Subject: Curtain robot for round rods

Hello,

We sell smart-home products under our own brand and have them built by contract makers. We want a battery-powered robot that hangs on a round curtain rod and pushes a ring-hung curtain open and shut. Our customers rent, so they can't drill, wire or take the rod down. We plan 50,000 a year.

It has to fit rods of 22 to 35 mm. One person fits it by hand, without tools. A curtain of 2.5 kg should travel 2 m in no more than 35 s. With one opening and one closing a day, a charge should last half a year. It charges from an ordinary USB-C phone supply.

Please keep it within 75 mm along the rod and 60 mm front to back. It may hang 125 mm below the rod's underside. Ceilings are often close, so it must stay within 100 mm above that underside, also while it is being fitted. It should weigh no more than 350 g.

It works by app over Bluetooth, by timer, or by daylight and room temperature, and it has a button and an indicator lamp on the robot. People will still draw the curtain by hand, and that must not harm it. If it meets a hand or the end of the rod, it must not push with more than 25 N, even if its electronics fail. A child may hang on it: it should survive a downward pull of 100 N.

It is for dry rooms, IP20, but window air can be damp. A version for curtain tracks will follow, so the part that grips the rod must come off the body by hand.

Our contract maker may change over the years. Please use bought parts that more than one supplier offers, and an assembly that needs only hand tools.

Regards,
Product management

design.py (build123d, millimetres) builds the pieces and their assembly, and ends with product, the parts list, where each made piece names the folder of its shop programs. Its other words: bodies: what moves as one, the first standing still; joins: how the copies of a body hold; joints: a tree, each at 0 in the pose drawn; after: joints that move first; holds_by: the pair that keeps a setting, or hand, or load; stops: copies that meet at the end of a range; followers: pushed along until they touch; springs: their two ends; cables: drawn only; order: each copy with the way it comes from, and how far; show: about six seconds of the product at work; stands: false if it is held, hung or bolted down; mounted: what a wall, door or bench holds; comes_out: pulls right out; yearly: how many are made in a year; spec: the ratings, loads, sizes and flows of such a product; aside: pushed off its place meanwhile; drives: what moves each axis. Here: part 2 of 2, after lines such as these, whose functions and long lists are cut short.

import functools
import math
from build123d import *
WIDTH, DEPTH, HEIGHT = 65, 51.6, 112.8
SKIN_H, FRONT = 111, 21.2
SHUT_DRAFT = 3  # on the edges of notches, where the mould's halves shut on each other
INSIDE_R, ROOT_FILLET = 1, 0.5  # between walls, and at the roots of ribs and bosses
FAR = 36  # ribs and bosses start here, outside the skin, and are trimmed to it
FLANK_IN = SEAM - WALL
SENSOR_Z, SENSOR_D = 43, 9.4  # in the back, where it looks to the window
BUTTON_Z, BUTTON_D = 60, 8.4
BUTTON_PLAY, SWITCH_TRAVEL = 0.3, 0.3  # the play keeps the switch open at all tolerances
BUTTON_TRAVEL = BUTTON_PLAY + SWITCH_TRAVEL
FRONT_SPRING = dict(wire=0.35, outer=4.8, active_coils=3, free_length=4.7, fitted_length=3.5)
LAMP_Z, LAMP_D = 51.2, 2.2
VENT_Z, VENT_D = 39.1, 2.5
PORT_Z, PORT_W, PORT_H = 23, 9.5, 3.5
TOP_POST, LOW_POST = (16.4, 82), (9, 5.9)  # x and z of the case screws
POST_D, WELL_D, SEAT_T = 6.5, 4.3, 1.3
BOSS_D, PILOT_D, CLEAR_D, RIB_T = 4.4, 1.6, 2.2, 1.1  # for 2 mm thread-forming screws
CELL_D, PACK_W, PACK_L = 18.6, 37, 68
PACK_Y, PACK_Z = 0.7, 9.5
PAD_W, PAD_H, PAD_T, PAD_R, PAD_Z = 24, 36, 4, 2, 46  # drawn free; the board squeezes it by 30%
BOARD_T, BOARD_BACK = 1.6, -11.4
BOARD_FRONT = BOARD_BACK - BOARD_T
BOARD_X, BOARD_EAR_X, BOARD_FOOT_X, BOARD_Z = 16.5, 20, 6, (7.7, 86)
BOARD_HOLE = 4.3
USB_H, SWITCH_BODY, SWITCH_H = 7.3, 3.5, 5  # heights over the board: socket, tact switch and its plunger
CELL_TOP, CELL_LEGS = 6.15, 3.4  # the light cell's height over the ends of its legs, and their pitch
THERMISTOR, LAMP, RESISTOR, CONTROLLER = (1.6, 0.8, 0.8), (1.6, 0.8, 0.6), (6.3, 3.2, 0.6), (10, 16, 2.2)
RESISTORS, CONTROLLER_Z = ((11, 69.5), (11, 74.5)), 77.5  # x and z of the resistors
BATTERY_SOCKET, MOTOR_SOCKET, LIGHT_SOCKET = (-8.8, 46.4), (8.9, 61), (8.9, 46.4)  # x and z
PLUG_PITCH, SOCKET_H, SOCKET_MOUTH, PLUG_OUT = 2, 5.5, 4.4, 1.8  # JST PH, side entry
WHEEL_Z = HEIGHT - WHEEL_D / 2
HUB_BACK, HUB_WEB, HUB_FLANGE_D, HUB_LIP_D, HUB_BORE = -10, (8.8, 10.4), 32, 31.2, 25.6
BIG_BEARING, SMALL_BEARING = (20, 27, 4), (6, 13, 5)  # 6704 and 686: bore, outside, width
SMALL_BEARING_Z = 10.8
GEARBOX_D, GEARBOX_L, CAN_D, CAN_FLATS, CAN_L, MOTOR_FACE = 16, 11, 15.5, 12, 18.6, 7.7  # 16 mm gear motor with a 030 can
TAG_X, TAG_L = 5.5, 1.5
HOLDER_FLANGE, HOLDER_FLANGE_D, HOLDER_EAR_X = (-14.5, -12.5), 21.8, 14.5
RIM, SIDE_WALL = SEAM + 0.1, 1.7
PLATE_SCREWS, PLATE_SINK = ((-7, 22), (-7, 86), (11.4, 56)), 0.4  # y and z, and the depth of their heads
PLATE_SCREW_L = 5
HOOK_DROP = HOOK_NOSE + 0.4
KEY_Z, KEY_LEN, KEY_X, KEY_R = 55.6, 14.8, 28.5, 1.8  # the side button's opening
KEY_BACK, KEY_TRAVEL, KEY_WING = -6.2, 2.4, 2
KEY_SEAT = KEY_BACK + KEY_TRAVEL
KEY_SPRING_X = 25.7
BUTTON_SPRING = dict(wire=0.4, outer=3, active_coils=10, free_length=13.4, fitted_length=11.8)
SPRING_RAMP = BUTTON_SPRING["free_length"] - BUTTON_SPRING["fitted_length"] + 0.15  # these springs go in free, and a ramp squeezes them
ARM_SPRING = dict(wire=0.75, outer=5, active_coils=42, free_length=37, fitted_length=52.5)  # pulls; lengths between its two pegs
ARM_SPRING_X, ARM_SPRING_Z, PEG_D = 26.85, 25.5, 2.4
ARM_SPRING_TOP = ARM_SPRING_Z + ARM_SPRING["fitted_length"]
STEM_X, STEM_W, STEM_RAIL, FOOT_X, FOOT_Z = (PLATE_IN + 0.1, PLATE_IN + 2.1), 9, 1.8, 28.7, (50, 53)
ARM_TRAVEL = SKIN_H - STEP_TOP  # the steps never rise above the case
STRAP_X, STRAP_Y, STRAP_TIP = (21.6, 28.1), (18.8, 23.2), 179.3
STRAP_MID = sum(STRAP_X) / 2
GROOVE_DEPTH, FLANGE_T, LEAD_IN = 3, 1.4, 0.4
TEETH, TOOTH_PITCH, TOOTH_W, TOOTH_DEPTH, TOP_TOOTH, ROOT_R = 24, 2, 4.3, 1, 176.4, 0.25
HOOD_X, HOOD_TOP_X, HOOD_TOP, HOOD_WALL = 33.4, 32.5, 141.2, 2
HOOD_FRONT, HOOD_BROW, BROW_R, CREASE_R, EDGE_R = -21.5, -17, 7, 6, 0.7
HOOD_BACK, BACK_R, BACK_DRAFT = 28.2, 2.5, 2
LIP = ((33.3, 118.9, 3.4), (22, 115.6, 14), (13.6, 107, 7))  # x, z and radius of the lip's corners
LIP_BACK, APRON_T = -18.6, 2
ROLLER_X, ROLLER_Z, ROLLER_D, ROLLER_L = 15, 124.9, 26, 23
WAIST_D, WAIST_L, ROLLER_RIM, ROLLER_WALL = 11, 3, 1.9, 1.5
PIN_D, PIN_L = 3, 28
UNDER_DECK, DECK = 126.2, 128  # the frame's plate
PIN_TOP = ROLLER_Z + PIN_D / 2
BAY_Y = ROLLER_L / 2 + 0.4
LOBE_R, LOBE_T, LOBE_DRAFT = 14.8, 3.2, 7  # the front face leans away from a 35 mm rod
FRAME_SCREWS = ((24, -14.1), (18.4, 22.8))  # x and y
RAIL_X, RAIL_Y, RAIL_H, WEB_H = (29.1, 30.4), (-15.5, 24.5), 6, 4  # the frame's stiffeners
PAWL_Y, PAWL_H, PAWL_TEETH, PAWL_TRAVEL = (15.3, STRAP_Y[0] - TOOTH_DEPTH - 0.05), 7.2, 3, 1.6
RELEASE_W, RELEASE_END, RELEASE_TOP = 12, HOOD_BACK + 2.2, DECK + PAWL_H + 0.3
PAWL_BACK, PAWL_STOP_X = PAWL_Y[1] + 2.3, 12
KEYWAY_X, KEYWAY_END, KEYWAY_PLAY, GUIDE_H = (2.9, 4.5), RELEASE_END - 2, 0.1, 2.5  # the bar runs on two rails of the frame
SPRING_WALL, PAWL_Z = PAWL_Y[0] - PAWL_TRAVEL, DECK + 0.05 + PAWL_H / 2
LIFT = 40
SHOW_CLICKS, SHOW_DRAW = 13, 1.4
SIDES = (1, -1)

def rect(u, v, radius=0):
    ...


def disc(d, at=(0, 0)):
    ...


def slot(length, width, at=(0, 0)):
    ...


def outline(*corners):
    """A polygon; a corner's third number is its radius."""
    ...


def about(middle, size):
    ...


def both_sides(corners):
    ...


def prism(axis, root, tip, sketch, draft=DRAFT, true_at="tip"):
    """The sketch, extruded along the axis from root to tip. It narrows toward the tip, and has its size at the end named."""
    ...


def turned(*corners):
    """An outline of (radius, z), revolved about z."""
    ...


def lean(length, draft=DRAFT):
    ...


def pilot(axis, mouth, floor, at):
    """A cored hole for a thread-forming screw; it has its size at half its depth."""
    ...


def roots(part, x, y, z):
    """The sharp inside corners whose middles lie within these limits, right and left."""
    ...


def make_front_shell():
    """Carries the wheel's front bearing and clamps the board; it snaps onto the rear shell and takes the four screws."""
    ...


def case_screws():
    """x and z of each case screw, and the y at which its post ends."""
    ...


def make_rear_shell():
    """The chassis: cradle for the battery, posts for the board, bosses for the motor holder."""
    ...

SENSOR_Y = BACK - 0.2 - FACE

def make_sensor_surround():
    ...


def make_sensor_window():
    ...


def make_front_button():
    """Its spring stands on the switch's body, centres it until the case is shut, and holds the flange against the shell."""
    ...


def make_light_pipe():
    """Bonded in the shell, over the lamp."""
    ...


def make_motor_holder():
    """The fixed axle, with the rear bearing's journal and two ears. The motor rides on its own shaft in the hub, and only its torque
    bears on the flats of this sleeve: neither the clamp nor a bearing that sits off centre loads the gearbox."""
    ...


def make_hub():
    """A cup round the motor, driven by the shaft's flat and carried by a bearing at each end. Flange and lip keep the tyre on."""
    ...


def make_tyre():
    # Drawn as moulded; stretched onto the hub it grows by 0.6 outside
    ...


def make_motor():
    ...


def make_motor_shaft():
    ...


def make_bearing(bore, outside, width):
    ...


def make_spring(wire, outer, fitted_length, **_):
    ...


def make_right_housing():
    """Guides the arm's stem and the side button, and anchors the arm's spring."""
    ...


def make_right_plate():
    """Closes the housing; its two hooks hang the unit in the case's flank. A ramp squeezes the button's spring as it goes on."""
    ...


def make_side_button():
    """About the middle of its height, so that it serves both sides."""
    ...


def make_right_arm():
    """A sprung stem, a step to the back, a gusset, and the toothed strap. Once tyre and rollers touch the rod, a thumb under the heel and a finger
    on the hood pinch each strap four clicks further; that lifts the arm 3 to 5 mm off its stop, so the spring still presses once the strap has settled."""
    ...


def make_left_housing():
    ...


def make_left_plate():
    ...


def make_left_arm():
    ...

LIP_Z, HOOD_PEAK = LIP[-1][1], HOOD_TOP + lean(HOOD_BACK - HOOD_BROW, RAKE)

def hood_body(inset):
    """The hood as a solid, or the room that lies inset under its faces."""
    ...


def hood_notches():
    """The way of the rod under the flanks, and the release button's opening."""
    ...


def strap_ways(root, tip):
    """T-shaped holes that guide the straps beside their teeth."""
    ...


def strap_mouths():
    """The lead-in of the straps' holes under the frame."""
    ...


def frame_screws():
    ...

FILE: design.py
def make_hood():
    """Covers the rollers, guides the straps, and closes the clamp's front with its lip."""
    with BuildPart() as inside:
        add(prism("z", HOOD_PEAK, DECK + 0.05, rect((-ROLLER_X - 3, ROLLER_X + 3), (BAY_Y + 0.1, SPRING_WALL - 0.3))))  # cross wall, notched for the spring's post
        add(prism("z", DECK, DECK + PAWL_H, rect(about(0, 2 * KEYWAY_X[1] + 1), (BAY_Y - 1, PAWL_Y[0]))), mode=Mode.SUBTRACT)
        for s in SIDES:
            # Ribs and fingers that hold the pins down
            add(prism("z", HOOD_PEAK, DECK + 0.05, rect(about(s * ROLLER_X, RIB_T), (HOOD_FRONT, -BAY_Y - 0.3))))
            for y in ((-PIN_L / 2 + 0.2, -BAY_Y - 0.1), (BAY_Y + 0.15, SPRING_WALL - 0.35)):
                add(prism("z", HOOD_PEAK, PIN_TOP + 0.03, rect(about(s * ROLLER_X, 2), y)))
            add(prism("z", HOOD_PEAK, DECK + 0.3, rect(about(s * FRAME_SCREWS[0][0], RIB_T), (HOOD_FRONT, FRAME_SCREWS[0][1]))))
            add(prism("z", HOOD_PEAK, DECK + 0.3, rect(about(s * FRAME_SCREWS[1][0], 2.8), (FRAME_SCREWS[1][1], HOOD_BACK))))
            add(prism("z", HOOD_PEAK, DECK + PAWL_H + 0.3, rect(about(s * STRAP_MID, 9.2), (STRAP_Y[0] - 2.5, STRAP_Y[1] + 1.3), 0.6)))  # the strap's sleeve
        for at in frame_screws():
            add(prism("z", HOOD_PEAK, DECK, disc(BOSS_D - 0.2, at)))
        add(hood_body(HOOD_WALL - 0.6), mode=Mode.INTERSECT)
    with BuildPart() as hood:
        add(hood_body(0))
        add(hood_body(HOOD_WALL), mode=Mode.SUBTRACT)
        add(hood_notches(), mode=Mode.SUBTRACT)
        add(inside.part)
        ceiling, (front_screw, rear_screw) = HOOD_TOP - HOOD_WALL, FRAME_SCREWS
        fillet(roots(hood.part, (0, ROLLER_X + 4), (BAY_Y - 1, SPRING_WALL + 0.3), (ceiling + 0.8, HOOD_PEAK)), INSIDE_R - 0.2)
        fillet(roots(hood.part, about(front_screw[0], 6), (front_screw[1], -BAY_Y + 1), about(ceiling, 2)), INSIDE_R - 0.2)
        fillet(roots(hood.part, about(rear_screw[0], 5), about(HOOD_BACK - HOOD_WALL, 0.8), (DECK + 2, ceiling - 1)), ROOT_FILLET)
        add(strap_ways(DECK + PAWL_H, HOOD_PEAK), mode=Mode.SUBTRACT)
        for at in frame_screws():
            add(pilot("z", DECK, HOOD_TOP - (4.2 if at[1] < 0 else 1), at), mode=Mode.SUBTRACT)
    return hood.part


def pin_pockets():
    beds = [prism("y", -PIN_L / 2 - 0.15, PIN_L / 2 + 0.15, disc(PIN_D + 0.06, (s * ROLLER_X, ROLLER_Z)), 0) for s in SIDES]
    return beds + [prism("z", DECK + 1, ROLLER_Z, rect(about(s * ROLLER_X, PIN_D + 0.06), about(0, PIN_L + 0.3)), 2) for s in SIDES]


def make_carriage_frame():
    """Screwed under the hood; it beds the rollers' pins, and holds the sprung pawl bar by itself before the hood goes on."""
    edge, front = HOOD_X - HOOD_WALL - 0.4, LIP_BACK + 0.35
    with BuildPart() as apron:  # doubles the hood's lip
        add(prism("z", UNDER_DECK, LIP_Z - 1, rect((-edge + 0.2, edge - 0.2), (front, front + APRON_T)), true_at="root"))
        add(prism("y", -FAR, 0, outline(*both_sides([(HOOD_X, DECK), *((x, z + 0.15, r) for x, z, r in LIP)])), 0), mode=Mode.INTERSECT)
    with BuildPart() as lobes:  # the cross beam behind the rollers, which takes the pawls' pull
        with BuildSketch(Plane.XZ):
            with Locations((ROLLER_X, ROLLER_Z), (-ROLLER_X, ROLLER_Z)):
                Circle(LOBE_R)
            with Locations((0, ROLLER_Z)):
                Rectangle(2 * ROLLER_X, LOBE_R)
            add(rect(about(0, 2 * (ROLLER_X + LOBE_R)), (ROLLER_Z, DECK)))
        extrude(amount=-FAR)
        low, back = ROLLER_Z - LOBE_R - 0.1, BAY_Y + LOBE_T
        taper = outline((BAY_Y, UNDER_DECK), (BAY_Y + lean(UNDER_DECK - low, LOBE_DRAFT), low), (back - lean(UNDER_DECK - low), low), (back, UNDER_DECK))
        add(prism("x", -FAR, FAR, taper, 0), mode=Mode.INTERSECT)
    with BuildPart() as guides:  # the pawl bar's spring post, rails and back stops
        top, end, taper = PAWL_Z + 2.6, KEYWAY_END - PAWL_TRAVEL - 0.3, lean(KEYWAY_END - SPRING_WALL) - lean(PAWL_TRAVEL + 0.3)
        post = outline((BAY_Y + 0.05, DECK), (SPRING_WALL + lean(2), DECK), (SPRING_WALL - lean(3.5), top - 0.8), (SPRING_WALL - 0.7, top), (BAY_Y + 0.15, top))
        add(prism("x", -FAR, FAR, post, 0))
        add(prism("z", DECK, top + 1, rect(about(0, 2 * KEYWAY_X[1]), (0, FAR))), mode=Mode.INTERSECT)
        inner, outer = KEYWAY_X[0] + KEYWAY_PLAY, KEYWAY_X[1] - KEYWAY_PLAY
        rail = [(inner - taper, SPRING_WALL - 0.5), (inner, end), (outer, end), (outer + taper, SPRING_WALL - 0.5)]
        crest = PAWL_BACK + SPRING_RAMP + 0.3
        stop = outline((PAWL_BACK + 0.03, DECK), (PAWL_BACK + 0.06, DECK + 1.9), (crest, DECK + 5), (crest + 0.6, DECK + 5), (crest + 0.7, DECK))
        for s in SIDES:
            add(prism("z", DECK, DECK + GUIDE_H, outline(*((s * x, y) for x, y in rail)), true_at="root"))
            with BuildPart():
                add(prism("x", 0, s * FAR, stop, 0))
                add(prism("z", DECK, DECK + 6, rect(about(s * PAWL_STOP_X, RIB_T + 0.2), (0, FAR))), mode=Mode.INTERSECT)
    with BuildPart() as frame:
        add(prism("z", UNDER_DECK, DECK, rect((-edge, edge), (front, HOOD_BACK - HOOD_WALL - 0.2), INSIDE_R), 0))
        add(prism("z", UNDER_DECK, DECK, rect(about(0, RELEASE_W), (HOOD_BACK - 4, HOOD_BACK)), 0))
        add(prism("z", UNDER_DECK, DECK, rect(about(0, 2 * ROLLER_X + ROLLER_D + 0.8), (-BAY_Y, BAY_Y)), 0), mode=Mode.SUBTRACT)
        add([apron.part, lobes.part, guides.part])
        for s in SIDES:
            add(prism("z", DECK, DECK + RAIL_H, rect([s * x for x in RAIL_X], RAIL_Y)))
            add(prism("z", UNDER_DECK, UNDER_DECK - WEB_H, rect(about(s * ROLLER_X, RIB_T + 0.2), (PIN_L / 2 + 0.5, RAIL_Y[1] + 0.7))))
            for y in ((-PIN_L / 2 - 1.2, -BAY_Y - 0.1), (BAY_Y + 0.5, PIN_L / 2 + 1.4)):
                add(prism("z", UNDER_DECK, ROLLER_Z - PIN_D / 2 - 1.4, rect(about(s * ROLLER_X, PIN_D + 2.6), y)))
        add(pin_pockets() + strap_ways(UNDER_DECK, DECK) + strap_mouths(), mode=Mode.SUBTRACT)
        for at in frame_screws():
            add(prism("z", UNDER_DECK, DECK, disc(CLEAR_D, at), 0), mode=Mode.SUBTRACT)
    return frame.part


def keyways():
    """Two slots under the pawl bar; the frame's rails run in them and keep it square. Their mouths flare where the mould's halves shut."""
    (inner, outer), sole = KEYWAY_X, DECK + 0.05 + lean(KEYWAY_END - PAWL_Y[1])
    slots = [prism("y", PAWL_Y[0], KEYWAY_END, rect((s * inner, s * outer), (sole + 0.15, DECK + PAWL_H - 1.5))) for s in SIDES]
    return slots + [prism("y", PAWL_Y[0], KEYWAY_END, rect((s * (inner - 0.05), s * (outer + 0.05)), (sole, sole + 0.2)), SHUT_DRAFT) for s in SIDES]


def make_pawl_bar():
    """Both pawls and the release button in one; its spring presses it back into the straps' teeth. Under the full clamp a thumb frees it with 16 N."""
    z = (DECK + 0.05, DECK + PAWL_H + 0.05)
    middle, reach = sum(z) / 2, STRAP_MID + TOOTH_W / 2 + 0.6
    first = TOP_TOOTH - TOOTH_PITCH * ((TOP_TOOTH - z[0] - 1.7) // TOOTH_PITCH) - 0.03
    with BuildPart() as bar:
        add(prism("y", *PAWL_Y, rect((-reach, reach), z), true_at="root"))
        add(prism("y", PAWL_Y[1], PAWL_BACK, rect((-STRAP_X[0] + 1.5, STRAP_X[0] - 1.5), (z[0] + 0.05, z[0] + 1.8)), true_at="root"))
        add(prism("y", PAWL_Y[1], RELEASE_END, rect(about(0, RELEASE_W), (z[0] + 0.03, z[1] - 0.03), 1), true_at="root"))
        tip = STRAP_Y[0] - 0.17
        pawl = outline((PAWL_Y[1] - 0.3, 0), (tip, 0), (tip, -0.35), (PAWL_Y[1], -1.5), (PAWL_Y[1] - 0.3, -1.5))
        pawl = prism("x", *about(0, TOOTH_W), pawl, 0)
        with Locations(*((s * STRAP_MID, 0, first + k * TOOTH_PITCH) for s in SIDES for k in range(PAWL_TEETH))):
            add(pawl)
        add(prism("y", PAWL_Y[0], SPRING_WALL + BUTTON_SPRING["fitted_length"], disc(BUTTON_SPRING["outer"] + 0.15, (0, middle))), mode=Mode.SUBTRACT)
        add([prism("y", PAWL_Y[0], KEYWAY_END, disc(1.8, (0, middle))), *keyways()], mode=Mode.SUBTRACT)
    return bar.part


def make_roller():
    """A V-groove roller, cored from both ends."""
    half, bore, rim = ROLLER_L / 2, PIN_D / 2 + 0.1, ROLLER_D / 2 - ROLLER_WALL
    tread = [(WAIST_D / 2, WAIST_L / 2, 2), (ROLLER_D / 2, half - ROLLER_RIM, 0.8), (ROLLER_D / 2, half)]
    web, sleeve = WAIST_L / 2 + 1.1, bore + ROLLER_WALL
    coring = [(rim + 0.03, half), (rim, half - ROLLER_RIM + 0.7), (WAIST_D / 2 - 1.1, web), (sleeve, web), (sleeve - 0.15, half + 0.2)]
    side = [*tread, *coring, (bore + lean(half), half + 0.2)]
    with BuildPart() as roller:
        add(turned(*side, (bore, 0), *((r, -z, *rest) for r, z, *rest in reversed(side))))
    return roller.part


def make_pin():
    with BuildPart() as pin:
        Cylinder(PIN_D / 2, PIN_L, align=(Align.CENTER, Align.CENTER, Align.MIN))
        chamfer(pin.edges().filter_by(GeomType.CIRCLE), 0.3)
    return pin.part


# ---- Electrics. The board lies in its own x and y as the product's x and z.
def board_corners():
    ear = TOP_POST[1] - 4.5
    return both_sides([(BOARD_FOOT_X, BOARD_Z[0]), (BOARD_X, BOARD_Z[0] + 5.5), (BOARD_X, ear - 3.5), (BOARD_EAR_X, ear), (BOARD_EAR_X, BOARD_Z[1])])


def make_board():
    with BuildPart() as board:
        extrude(outline(*board_corners()), BOARD_T)
        with Locations(*((s * TOP_POST[0], TOP_POST[1], BOARD_T) for s in SIDES)):
            Hole(BOARD_HOLE / 2)
    return board.part


def make_battery():
    with BuildPart() as pack:
        extrude(slot(PACK_W, CELL_D), PACK_L)  # two 18650 cells in a sleeve
        fillet(pack.edges().filter_by(Plane.XY), 1)
    return pack.part


def make_battery_pad():
    with BuildPart() as pad:
        extrude(rect(about(0, PAD_W), about(0, PAD_H), PAD_R), PAD_T)
    return pad.part


def make_usb_socket():
    with BuildPart() as socket:  # USB Type-C receptacle
        extrude(slot(8.94, 3.16), USB_H)
        add(prism("z", USB_H - 6.2, USB_H, slot(8.34, 2.56), 0), mode=Mode.SUBTRACT)
        add(prism("z", 1, USB_H - 1.5, rect(about(0, 6.69), about(0, 0.7)), 0))
    return socket.part


def make_switch():
    with BuildPart() as switch:
        extrude(rect((-3, 3), (-3, 3)), SWITCH_BODY)
        add(prism("z", 1.5, SWITCH_BODY, disc(3.6), 0), mode=Mode.SUBTRACT)
    return switch.part


def make_switch_plunger():
    return prism("z", 1.5 + SWITCH_TRAVEL, SWITCH_H, disc(3.5), 0)


def make_light_cell():
    with BuildPart() as cell:
        add(prism("z", CELL_TOP - 2, CELL_TOP, disc(5.1), 0))
        add(prism("z", 0, CELL_TOP, rect((-3, 3), about(0, 4.3)), 0), mode=Mode.INTERSECT)
        for s in SIDES:
            add(prism("z", 0, CELL_TOP - 2, disc(0.5, (s * CELL_LEGS / 2, 0)), 0))
    return cell.part


def make_chip(size):
    with BuildPart() as chip:
        Box(*size, align=(Align.CENTER, Align.CENTER, Align.MIN))
    return chip.part


def plug_body(poles, gap=0.0):
    return prism("x", SOCKET_MOUTH - 4.8, SOCKET_MOUTH + PLUG_OUT, rect(about(0, poles * PLUG_PITCH + 1.8 + 2 * gap), (0.9 - gap, 4.4 + gap)), 0)


def plug_key(gap=0.0):
    return prism("x", SOCKET_MOUTH - 3, SOCKET_MOUTH + PLUG_OUT, rect(about(0, 1.6 + 2 * gap), (4, SOCKET_H - 0.2 + 9 * gap)), 0)


def make_socket(poles):
    with BuildPart() as socket:  # JST PH; its mouth faces +x
        extrude(rect((SOCKET_MOUTH - 6, SOCKET_MOUTH), about(0, poles * PLUG_PITCH + 3.9)), SOCKET_H)
        add([plug_body(poles, 0.04), plug_key(0.04)], mode=Mode.SUBTRACT)
    return socket.part


def make_plug(poles):
    with BuildPart() as plug:
        add([plug_body(poles), plug_key()])
    return plug.part


# ---- Screws
def cross_recess(top, size):
    return [prism("z", top, top - size * 0.45, rect(about(0, u), about(0, v)), 4, "root") for u, v in ((size, size / 4), (size / 4, size))]


def make_pan_screw(d, length, head_d, head_h, point):
    with BuildPart() as screw:
        shank = [(0, -length), (max(d / 2 - point, 0.2), -length), (d / 2, point - length), (d / 2, 0)]
        add(turned(*shank, (head_d / 2, 0), (head_d / 2, head_h, head_h / 2), (0, head_h)))
        add(cross_recess(head_h, d), mode=Mode.SUBTRACT)
    return screw.part


def make_flat_screw():
    with BuildPart() as screw:
        add(turned((0, -PLATE_SCREW_L), (0.7, -PLATE_SCREW_L), (1, 0.5 - PLATE_SCREW_L), (1, -0.85), (1.85, 0), (0, 0)))
        add(cross_recess(0, 1.8), mode=Mode.SUBTRACT)
    return screw.part


if __name__ == "__main__":
    FORWARD, REARWARD = Rot(90, 0, 0), Rot(-90, 0, 0)
    axle = Pos(0, 0, WHEEL_Z) * FORWARD
    on_board = lambda x, z: Pos(x, BOARD_FRONT, z) * FORWARD
    battery_way, motor_way = on_board(*BATTERY_SOCKET) * Rot(0, 0, 180), on_board(*MOTOR_SOCKET)
    light_way, eye = on_board(*LIGHT_SOCKET), Pos(0, SENSOR_Y, SENSOR_Z) * REARWARD
    resistor = make_chip(RESISTOR)
    big_inner, big_outer = make_bearing(*BIG_BEARING)
    small_inner, small_outer = make_bearing(*SMALL_BEARING)
    pan_screw = make_pan_screw(2, 8, 3.8, 1.66, 1.6)
    flat_screw = make_flat_screw()
    side_button, roller, pin = make_side_button(), make_roller(), make_pin()
    arm_spring, button_spring = make_spring(**ARM_SPRING), make_spring(**BUTTON_SPRING)
    assembly = Compound(children=[
        Location() * make_rear_shell(),  # Rear shell-1
        Location() * make_front_shell(),  # Front shell-1
        *[Pos(x, end + SEAT_T, z) * REARWARD * pan_screw for (x, z), end in case_screws()],  # Case screw
        axle * make_motor_holder(),  # Motor holder-1
        *[axle * Pos(s * HOLDER_EAR_X, 0, HOLDER_FLANGE[1]) * pan_screw for s in SIDES],  # Holder screw
        axle * Pos(0, 0, MOTOR_FACE) * make_motor(),  # Gear motor-1
        axle * Pos(0, 0, MOTOR_FACE) * make_motor_shaft(),  # Motor shaft-1
        axle * make_hub(),  # Hub-1
        axle * make_tyre(),  # Tyre-1
        axle * Pos(0, 0, HUB_BACK) * big_inner,  # Rear bearing inner ring-1
        axle * Pos(0, 0, HUB_BACK) * big_outer,  # Rear bearing outer ring-1
        axle * Pos(0, 0, SMALL_BEARING_Z) * small_inner,  # Front bearing inner ring-1
        axle * Pos(0, 0, SMALL_BEARING_Z) * small_outer,  # Front bearing outer ring-1
        Pos(0, PACK_Y, PACK_Z) * make_battery(),  # Battery-1
        Pos(0, PACK_Y - CELL_D / 2, PAD_Z) * FORWARD * make_battery_pad(),  # Battery pad-1
        Pos(0, BOARD_BACK, 0) * FORWARD * make_board(),  # Board-1
        on_board(0, PORT_Z) * make_usb_socket(),  # USB socket-1
        on_board(0, BUTTON_Z) * make_switch(),  # Switch-1
        on_board(0, BUTTON_Z) * make_switch_plunger(),  # Switch plunger-1
        eye * Rot(0, 0, 90) * make_light_cell(),  # Light cell-1
        on_board(0, VENT_Z) * make_chip(THERMISTOR),  # Air thermistor-1
        on_board(0, LAMP_Z) * make_chip(LAMP),  # Lamp-1
        on_board(0, CONTROLLER_Z) * make_chip(CONTROLLER),  # Controller-1
        *[on_board(x, z) * resistor for x, z in RESISTORS],  # Motor resistor
        battery_way * make_socket(3),  # Battery socket-1
        battery_way * make_plug(3),  # Battery plug-1
        motor_way * make_socket(2),  # Motor socket-1
        motor_way * make_plug(2),  # Motor plug-1
        light_way * make_socket(4),  # Light socket-1
        light_way * make_plug(4),  # Light plug-1
        eye * make_sensor_surround(),  # Sensor surround-1
        eye * make_sensor_window(),  # Sensor window-1
        on_board(0, BUTTON_Z) * make_front_button(),  # Front button-1
        on_board(0, BUTTON_Z) * Pos(0, 0, SWITCH_BODY) * make_spring(**FRONT_SPRING),  # Front spring-1
        on_board(0, LAMP_Z) * make_light_pipe(),  # Light pipe-1
        Location() * make_right_housing(),  # Right housing-1
        Location() * make_left_housing(),  # Left housing-1
        Location() * make_right_plate(),  # Right plate-1
        Location() * make_left_plate(),  # Left plate-1
        *[Pos(s * (RIM + PLATE_SINK), y, z) * Rot(0, -90 * s, 0) * flat_screw for s in SIDES for y, z in PLATE_SCREWS],  # Plate screw
        *[Pos(0, 0, KEY_Z) * Rot(0, turn, 0) * side_button for turn in (0, 180)],  # Side button
        Location() * make_right_arm(),  # Right arm-1
        Location() * make_left_arm(),  # Left arm-1
        *[Pos(s * ARM_SPRING_X, STEM_W / 2, ARM_SPRING_Z) * arm_spring for s in SIDES],  # Arm spring
        *[Pos(s * KEY_SPRING_X, KEY_SEAT, KEY_Z) * FORWARD * button_spring for s in SIDES],  # Button spring
        Pos(0, SPRING_WALL, PAWL_Z) * REARWARD * button_spring,  # Button spring-3
        Location() * make_hood(),  # Hood-1
        Location() * make_carriage_frame(),  # Carriage frame-1
        Location() * make_pawl_bar(),  # Pawl bar-1
        *[Pos(s * ROLLER_X, 0, ROLLER_Z) * FORWARD * roller for s in SIDES],  # Roller
        *[Pos(s * ROLLER_X, PIN_L / 2, ROLLER_Z) * FORWARD * pin for s in SIDES],  # Roller pin
        *[Pos(x, y, UNDER_DECK) * Rot(180, 0, 0) * pan_screw for x, y in frame_screws()],  # Frame screw
    ])


# ---- Leads
def motor_lead(s):
    """From a terminal down the rear shell, forward between battery and flank, and round the board's edge into the plug."""
    z, plug = MOTOR_SOCKET[1] + s * PLUG_PITCH / 2, MOTOR_SOCKET[0] + SOCKET_MOUTH + PLUG_OUT
    x, y, gap = s * TAG_X, GEARBOX_L + CAN_L + TAG_L - 0.6 - MOTOR_FACE, (PACK_W / 2 + FLANK_IN) / 2
    return [["case", [x, y, WHEEL_Z - TAG_L / 2], [0, 0, -1]], ["case", [x, y, WHEEL_Z - 10], [0, 0, -1]], ["case", [x + 3, y - 0.5, z + 12], [0.4, -0.1, -1]],
            ["case", [gap - 4, 14, z], [1, -1, 0]], ["case", [gap, 4, z], [0, -1, 0]], ["case", [gap, BOARD_BACK + 0.5, z], [0, -1, 0]],
            ["case", [plug, BOARD_FRONT - 2.65, z], [-1, 0, 0]]]


def light_lead(s):
    """From a leg of the light cell, forward between battery and flank, and round the board's edge into one of the plug's middle poles."""
    z, plug, gap = LIGHT_SOCKET[1] + s * PLUG_PITCH / 2, LIGHT_SOCKET[0] + SOCKET_MOUTH + PLUG_OUT, (PACK_W / 2 + FLANK_IN) / 2
    return [["case", [0, SENSOR_Y, SENSOR_Z + s * CELL_LEGS / 2], [0, -1, 0]], ["case", [gap - 4, 14, z], [1, -1, 0]], ["case", [gap, 4, z], [0, -1, 0]],
            ["case", [gap, BOARD_BACK + 0.5, z], [0, -1, 0]], ["case", [plug, BOARD_FRONT - 2.65, z], [-1, 0, 0]]]


def battery_lead(k):
    """From the protection board at the pack's top, down the corner beside the cell, and round the board's edge into the plug."""
    z, plug, cell = BATTERY_SOCKET[1] + k * PLUG_PITCH, BATTERY_SOCKET[0] - SOCKET_MOUTH - PLUG_OUT, (CELL_D - PACK_W) / 2
    out = (-math.cos(math.radians(46 + 8 * k)), -math.sin(math.radians(46 + 8 * k)))
    beside = lambda r, height: [cell + r * out[0], PACK_Y + r * out[1], height]
    return [["case", beside(CELL_D / 2, PACK_Z + PACK_L - 2), [*out, -1]], *(["case", beside(CELL_D / 2 + 2, z + up), [0, 0, -1]] for up in (18, 7)),
            ["case", [plug - 4, BOARD_BACK - 0.4, z + 0.4], [0, -1, -0.3]], ["case", [plug, BOARD_FRONT - 2.65, z], [1, 0, 0]]]


HANDS = (("right", 1), ("left", -1))
WHITE = "#f1f1ed plastic"
MOTOR = "16 mm gear motor GM16-030, 3.7 V 0.57 A, steel spur gearbox 200:1, 70 rpm free, 0.15 N m rated, 0.5 N m at 1.8 A stalled"
SWITCH = "tact switch 6 x 6 x 5, 2.6 N, 12 V 50 mA"
THIN_BEARING = "ball bearing 6704-2Z 20 x 27 x 4"
made = lambda folder, material="ABS", finish=WHITE: {"folder": folder, "material": material, "finish": finish}
bought = lambda name, material, finish, grams: {"bought": name, "material": material, "finish": finish, "grams": grams}
copies = lambda name, *numbers: [f"{name}-{n}" for n in numbers]


def side_unit(hand, n, s):
    """The steps that build one side unit in its open housing."""
    inward = {"from": [-s, 0, 0], "travel": 15}
    return [
        {"put": [f"{hand} housing-1"]},
        {"group": f"{hand.lower()} button", "steps": [{"put": [f"Side button-{n}"]}, {"put": [f"Button spring-{n}"], "from": [0, 1, 0], "travel": 20}]},
        {"put": [f"@{hand.lower()} button"], **inward},
        # The spring hangs free on the arm's peg; once the arm lies in its guides, the other hook is drawn over the housing's peg
        {"group": f"{hand.lower()} arm", "steps": [{"put": [f"{hand} arm-1"]}, {"put": [f"Arm spring-{n}"], "from": [s, 0, 0], "travel": 15}]},
        {"put": [f"@{hand.lower()} arm"], **inward},
        {"put": [f"{hand} plate-1"], **inward},
        {"put": copies("Plate screw", 3 * n - 2, 3 * n - 1, 3 * n), **inward}]


def hook_on(group, n, s):
    """The case goes over the unit's hooks, camming the side button in, and down behind their noses."""
    return {"put": [f"@{group}"], "path": [[0, 0, HOOK_DROP], [-20 * s, 0, 0]], "aside": {f"Side button-{n}": [0, KEY_TRAVEL, 0]}}


FROM_FRONT, FROM_BACK, FROM_BELOW = ({"from": way, "travel": 45} for way in ([0, -1, 0], [0, 1, 0], [0, 0, -1]))
FROM_ABOVE = {"from": [0, 0, 1], "travel": 45}
CASE_STEPS = [  # the rear shell lies on its back throughout, and the front shell carries nothing loose
    {"put": ["Rear shell-1"]},
    {"put": ["Sensor surround-1"], **FROM_FRONT},
    {"put": ["Sensor window-1"], **FROM_FRONT},
    {"put": ["Light cell-1"], **FROM_FRONT},
    {"put": ["Motor holder-1"], **FROM_FRONT},
    {"put": copies("Holder screw", 1, 2), **FROM_FRONT},
    {"put": ["Gear motor-1", "Motor shaft-1"], **FROM_FRONT},  # its plug and leads go through the holder first
    {"group": "wheel", "steps": [{"put": ["Hub-1"]}, {"put": ["Tyre-1"], **FROM_BACK},
                                 {"put": ["Rear bearing inner ring-1", "Rear bearing outer ring-1"], **FROM_BACK},
                                 {"put": ["Front bearing inner ring-1", "Front bearing outer ring-1"], **FROM_FRONT}]},
    {"put": ["@wheel"], **FROM_FRONT},
    {"put": ["Battery-1"], **FROM_FRONT},
    {"put": ["Battery pad-1"], **FROM_FRONT},
    {"group": "board", "steps": [{"put": ["Board-1"]}, {"put": ["Switch-1", "Switch plunger-1"], **FROM_FRONT},
                                 {"put": ["USB socket-1", "Air thermistor-1", "Lamp-1", "Controller-1", *copies("Motor resistor", 1, 2)], **FROM_FRONT},
                                 {"put": ["Battery socket-1", "Motor socket-1", "Light socket-1"], **FROM_FRONT},
                                 {"put": ["Battery plug-1"], "from": [-1, 0, 0], "travel": 12}, {"put": ["Motor plug-1", "Light plug-1"], "from": [1, 0, 0], "travel": 12}]},
    {"put": ["@board"], **FROM_FRONT},
    {"put": ["Front spring-1"], **FROM_FRONT},
    {"put": ["Front button-1"], **FROM_FRONT},
    {"group": "front", "steps": [{"put": ["Front shell-1"]}, {"put": ["Light pipe-1"], **FROM_BACK}]},
    {"put": ["@front"], **FROM_FRONT},
    {"put": copies("Case screw", 1, 2, 3, 4), **FROM_BACK},
]
CARRIAGE_STEPS = [
    {"put": ["Carriage frame-1"]},
    *[step for n in (1, 2) for step in ({"group": f"roller {n}", "steps": [{"put": [f"Roller-{n}"]}, {"put": [f"Roller pin-{n}"], **FROM_FRONT}]},
                                        {"put": [f"@roller {n}"], **FROM_ABOVE})],
    {"group": "pawl", "steps": [{"put": ["Pawl bar-1"]}, {"put": ["Button spring-3"], **FROM_FRONT}]},
    {"put": ["@pawl"], **FROM_ABOVE},  # the ramps of the back stops squeeze its spring against the post
    {"put": ["Hood-1"], **FROM_ABOVE},
    {"put": copies("Frame screw", 1, 2, 3, 4), **FROM_BELOW},
]

product = {
    "name": "Curtain robot",
    "yearly": 50000,
    "pieces": {
        "Rear shell": made("rear_shell"),
        "Front shell": made("front_shell"),
        "Right housing": made("right_housing"),
        "Left housing": made("left_housing"),
        "Right plate": made("right_plate"),
        "Left plate": made("left_plate"),
        "Side button": made("side_button"),
        "Right arm": made("right_arm", "PA6-GF30"),
        "Left arm": made("left_arm", "PA6-GF30"),
        "Arm spring": made("arm_spring", "stainless steel 304", "stainless steel"),
        "Button spring": made("button_spring", "stainless steel 304", "stainless steel"),
        "Front spring": made("front_spring", "stainless steel 304", "stainless steel"),
        "Hood": made("hood"),
        "Carriage frame": made("carriage_frame"),
        "Pawl bar": made("pawl_bar", "acetal (POM)"),
        "Roller": made("roller", "acetal (POM)"),
        "Motor holder": made("motor_holder", "PA6-GF30", "black plastic"),
        "Hub": made("hub", "PBT-GF30"),
        "Tyre": made("tyre", "silicone", "#e9e9e4 rubber"),
        "Sensor surround": made("sensor_surround", finish="black plastic"),
        "Sensor window": made("sensor_window", "PC", "clear"),
        "Front button": made("front_button"),
        "Light pipe": made("light_pipe", "PC", "clear"),
        "Battery pad": made("battery_pad", "foam", "black foam"),
        "Board": made("board", "FR4", "green plastic"),
        "Gear motor": bought(MOTOR, "steel", "zinc steel", 19),
        "Motor shaft": bought(MOTOR, "steel", "steel", 1),
        "Rear bearing inner ring": bought(THIN_BEARING, "steel", "steel", 2),
        "Rear bearing outer ring": bought(THIN_BEARING, "steel", "steel", 3.5),
        "Front bearing inner ring": {"bought": "BEARING 686"},
        "Front bearing outer ring": {"bought": "BEARING 686"},
        "Battery": bought("lithium-ion battery pack 3.7 V 4000 mAh, two cells in parallel, with protection board, PTC fuse and thermistor",
                          "steel", "#2a62b8 plastic", 90),
        "USB socket": bought("USB-C receptacle, vertical, 5 V 3 A", "stainless steel", "blackened steel", 0.7),
        "Switch": bought(SWITCH, "PA6", "black plastic", 0.2),
        "Switch plunger": bought(SWITCH, "PA6", "black plastic", 0.05),
        "Light cell": bought("light-dependent resistor GL5528, 5 mm", "ceramic", "#a5705c plastic", 0.2),
        "Air thermistor": bought("NTC thermistor 0603, 10 kohm 1%, B 3435", "ceramic", "black plastic", 0.01),
        "Lamp": bought("LED 0603, green, 20 mA", "ceramic", "white plastic", 0.003),
        "Controller": bought("Bluetooth Low Energy module with controller, 16 x 10 x 2.2 mm, 3.3 V", "steel", "zinc steel", 0.6),
        "Motor resistor": bought("thick-film resistor 2512, 2 ohm 1%, 2 W", "ceramic", "black plastic", 0.04),
        "Battery socket": bought("JST PH socket, 3 poles, side entry, 2 A", "PA6", "#e8e2cf plastic", 0.4),
        "Battery plug": bought("JST PH plug PHR-3, keyed, 2 A", "PA6", "white plastic", 0.2),
        "Motor socket": bought("JST PH socket, 2 poles, side entry, 2 A", "PA6", "#e8e2cf plastic", 0.3),
        "Motor plug": bought("JST PH plug PHR-2, keyed, 2 A", "PA6", "white plastic", 0.15),
        "Light socket": bought("JST PH socket, 4 poles, side entry, 2 A", "PA6", "#e8e2cf plastic", 0.5),
        "Light plug": bought("JST PH plug PHR-4, keyed, 2 A", "PA6", "white plastic", 0.25),
        "Roller pin": {"bought": f"ISO2338 {PIN_D}x{PIN_L}"},
        "Case screw": {"bought": "TAPPING 2x8"},
        "Holder screw": {"bought": "TAPPING 2x8"},
        "Frame screw": {"bought": "TAPPING 2x8"},
        "Plate screw": {**bought("countersunk thread-forming screw for plastics 2 x 5, cross recess", "steel", "zinc steel", 0.12),
                        "threads": [{"male": True, "d": 2, "pitch": -0.6, "from": [0, 0, -0.85], "to": [0, 0, -PLATE_SCREW_L]}]},
    },
    "bodies": {
        "case": ["Rear shell-1", "Front shell-1"],  # with both side units, which unhook when their buttons are pressed
        "wheel": ["Hub-1", "Tyre-1", "Motor shaft-1", "Rear bearing outer ring-1", "Front bearing inner ring-1"],
        "arms": ["Right arm-1", "Left arm-1"],  # each slides by itself, and only the carriage ties them
        "carriage": ["Hood-1", "Carriage frame-1", "Button spring-3", *copies("Roller pin", 1, 2), *copies("Frame screw", 1, 2, 3, 4)],
        "pawl": ["Pawl bar-1"],
        "right roller": ["Roller-1"],
        "left roller": ["Roller-2"],
        "right button": ["Side button-1"],
        "left button": ["Side button-2"],
        "front button": ["Front button-1"],
        "plunger": ["Switch plunger-1"],
    },
    "joins": [
        ["Front shell-1", "Rear shell-1", "snap"],
        ["Tyre-1", "Hub-1", "press"],  # stretched over the lip
        ["Rear bearing outer ring-1", "Hub-1", "press"],  # the rings that turn are pressed against shoulders
        ["Front bearing inner ring-1", "Hub-1", "press"],
        ["Sensor window-1", "Sensor surround-1", "glue"],
        ["Sensor surround-1", "Rear shell-1", "glue"],
        ["Light cell-1", "Sensor window-1", "glue"],  # with clear adhesive
        ["Light pipe-1", "Front shell-1", "glue"],
        ["Battery pad-1", "Battery-1", "glue"],
        ["Battery plug-1", "Battery socket-1", "press"],  # the plugs hold by their contacts and a friction lock, and pull out by hand
        ["Motor plug-1", "Motor socket-1", "press"],
        ["Light plug-1", "Light socket-1", "press"],
        ["Motor resistor-2", "Board-1", "solder"],
        *[[f"{part}-1", "Board-1", "solder"] for part in ("USB socket", "Switch", "Air thermistor", "Lamp", "Controller", "Motor resistor",
                                                             "Battery socket", "Motor socket", "Light socket")],
    ],

    "joints": [
        {"name": "drive", "type": "hinge", "on": "case", "moves": "wheel", "at": [0, 0, WHEEL_Z], "axis": [0, 1, 0]},
        {"name": "arms", "type": "slide", "on": "case", "moves": "arms", "at": [0, STEM_W / 2, ARM_SPRING_TOP], "axis": [0, 0, 1], "range": [0, ARM_TRAVEL]},
        # The carriage also clicks down the teeth without the release
        {"name": "ratchet", "type": "slide", "on": "arms", "moves": "carriage", "at": [0, sum(STRAP_Y) / 2, DECK], "axis": [0, 0, 1], "range": [0, LIFT],
         "after": {"release": PAWL_TRAVEL}, "comes_out": True, "holds_by": ["Pawl bar-1", "Right arm-1"]},
        {"name": "release", "type": "slide", "on": "carriage", "moves": "pawl", "at": [0, PAWL_Y[1], PAWL_Z], "axis": [0, -1, 0], "range": [0, PAWL_TRAVEL]},
        *[{"name": f"{hand} roller", "type": "hinge", "on": "carriage", "moves": f"{hand} roller", "at": [s * ROLLER_X, 0, ROLLER_Z], "axis": [0, 1, 0]}
          for hand, s in HANDS],
        *[{"name": f"{hand} button", "type": "slide", "on": "case", "moves": f"{hand} button", "at": [s * KEY_SPRING_X, KEY_BACK, KEY_Z], "axis": [0, 1, 0],
           "range": [0, KEY_TRAVEL]} for hand, s in HANDS],
        {"name": "front button", "type": "slide", "on": "case", "moves": "front button", "at": [0, -FRONT, BUTTON_Z], "axis": [0, 1, 0],
         "range": [0, BUTTON_TRAVEL]},
        {"name": "switch", "type": "slide", "on": "case", "moves": "plunger", "at": [0, BOARD_FRONT - SWITCH_H, BUTTON_Z], "axis": [0, 1, 0],
         "range": [0, SWITCH_TRAVEL]},
    ],
    "followers": [{"joint": "switch", "between": ["Switch plunger-1", "Front button-1"], "toward": -1}],
    "stops": [
        {"joint": "arms", "at": 0, "between": ["Right arm-1", "Right housing-1"]},
        {"joint": "arms", "at": ARM_TRAVEL, "between": ["Right arm-1", "Right housing-1"]},
        {"joint": "ratchet", "at": 0, "between": ["Carriage frame-1", "Right arm-1"]},
        {"joint": "release", "at": PAWL_TRAVEL, "between": ["Pawl bar-1", "Carriage frame-1"]},
        *[{"joint": f"{hand.lower()} button", "at": at, "between": [f"Side button-{n}", f"{hand} {piece}-1"]}
          for n, hand in ((1, "Right"), (2, "Left")) for at, piece in ((0, "housing"), (KEY_TRAVEL, "plate"))],
        {"joint": "front button", "at": 0, "between": ["Front button-1", "Front shell-1"]},
        {"joint": "front button", "at": BUTTON_TRAVEL, "between": ["Front button-1", "Switch plunger-1"]},
        {"joint": "switch", "at": SWITCH_TRAVEL, "between": ["Switch plunger-1", "Switch-1"]},
    ],
    "springs": [
        *[{"copy": f"Arm spring-{n}", "from": ["case", [s * ARM_SPRING_X, STEM_W / 2, ARM_SPRING_Z]],
           "to": ["arms", [s * ARM_SPRING_X, STEM_W / 2, ARM_SPRING_TOP]]} for n, s in zip((1, 2), SIDES)],
        *[{"copy": f"Button spring-{n}", "from": ["case", [s * KEY_SPRING_X, KEY_SEAT, KEY_Z]],
           "to": [body, [s * KEY_SPRING_X, KEY_SEAT - BUTTON_SPRING["fitted_length"], KEY_Z]]}
          for n, s, body in zip((1, 2), SIDES, ("right button", "left button"))],
        {"copy": "Button spring-3", "from": ["carriage", [0, SPRING_WALL, PAWL_Z]], "to": ["pawl", [0, SPRING_WALL + BUTTON_SPRING["fitted_length"], PAWL_Z]]},
        {"copy": "Front spring-1", "from": ["case", [0, BOARD_FRONT - SWITCH_BODY, BUTTON_Z]],
         "to": ["front button", [0, BOARD_FRONT - SWITCH_BODY - FRONT_SPRING["fitted_length"], BUTTON_Z]]},
    ],
    # The tyre runs 90 mm/s (51 rpm) at 4 N and 52 mm/s at the rated 8.8 N; the rollers take about 1 N of that.
    # The controller shortens the bridge's pulses at 0.91 A whatever the pack's charge, which is 14.8 N, and takes 0.85 A (13.8 N) for an end of the rod.
    # Below 3.3 V it leaves the motor off. If it fails, the resistors in series with the motor hold a stall on a full pack to 22.4 N.
    # The springs pull 13.3 N each as the arms leave their stops and 18.5 N fully drawn: the tyre grips with 14.5 to 20.8 N at a friction of 0.6.
    # At rest the bridge is off, so a hand that draws the curtain turns the motor, and beyond the grip the tyre slips.
    "drives": [{"joint": "drive", "by": ["Gear motor-1", "Motor shaft-1"], "rated": 0.15, "peak": 0.25, "speed": 305, "brake": False}],
    # Rails: USB-C, 5 V 1 A, feeds the charger. The pack, 3.7 V 2 A, feeds the regulator and, through a 0.75 A resettable fuse, the motor's bridge.
    # The regulator, 3.3 V 0.2 A, feeds controller, clock, radios and sensors.
    # Motor: an H-bridge of four MOSFETs (5 A) over a current shunt, two 2 ohm resistors in parallel, and two leads on the 2-pole plug. It has no brake and no encoder:
    # places are fractions of the taught run's time, corrected by the measured current and voltage.
    # Pack: plus, minus and thermistor on the 3-pole plug.
    # Air thermistor and the front button, which also stops the motor, sit on the board at the controller's inputs.
    # Light cell: two leads on the middle poles of the 4-pole plug, which fits neither other socket.
    "cables": [
        *[{"d": 1, "finish": f"{colour} plastic", "through": motor_lead(s)} for s, colour in zip(SIDES, ("red", "black"))],
        *[{"d": 1, "finish": "white plastic", "through": light_lead(s)} for s in SIDES],
        *[{"d": 1, "finish": f"{colour} plastic", "through": battery_lead(k)} for k, colour in zip((1, 0, -1), ("red", "black", "yellow"))],
    ],
    "order": [
        *CARRIAGE_STEPS,
        {"group": "robot", "steps": [
            *side_unit("Left", 2, -1),
            {"group": "case and right unit", "steps": [*side_unit("Right", 1, 1), {"group": "case", "steps": CASE_STEPS}, hook_on("case", 1, 1)]},
            hook_on("case and right unit", 2, -1)]},
        {"put": ["@robot"], "from": [0, 0, -1], "travel": 75, "aside": {"Pawl bar-1": [0, -PAWL_TRAVEL, 0]}},
    ],
    "show": [
        {"move": {"release": PAWL_TRAVEL}, "seconds": 0.3},
        {"move": {"ratchet": LIFT}, "seconds": 0.9},
        {"move": {"ratchet": SHOW_CLICKS * TOOTH_PITCH}, "seconds": 0.5},
        {"move": {"release": 0}, "seconds": 0.2},
        {"move": {"arms": SHOW_DRAW}, "seconds": 0.5},
        {"move": {"front button": BUTTON_TRAVEL}, "seconds": 0.2},
        {"move": {"front button": 0}, "light": True, "seconds": 0.2},
        {"move": {"drive": 540, "right roller": -730, "left roller": -730}, "seconds": 1.8, "steady": True},
        {"move": {"drive": 0, "right roller": 0, "left roller": 0}, "seconds": 1.8, "steady": True},
    ],
    "stands": False,
    "mounted": copies("Roller", 1, 2),  # it hangs by these on the curtain rod, which is not drawn
    "spec": {
        "grams": 280,
        "size": [None, DEPTH, None],
        "loads": [{"joint": "drive", "newton_metres": 0.25},  # stalled against the end of the rod
                  {"on": "Hood-1", "newtons": 12, "way": [-1, 0, 0], "at": [HOOD_X, 0, DECK + 5]},  # bunched cloth meets the hood at the end of the rod
                  # Pushing the curtain's rings, which meet strap and roller at the rod's height
                  {"on": "Right arm-1", "newtons": 15, "way": [-1, 0, 0], "at": [STRAP_X[1], STRAP_Y[0] + FLANGE_T / 2, ROLLER_Z - 1]},
                  {"on": "Rear shell-1", "newtons": 100, "way": [0, 0, -1], "at": [0, 2, 0]}],  # a hand pulls at the hanging robot
        "volts": 3.7,
        "ip": 20,
    },
}
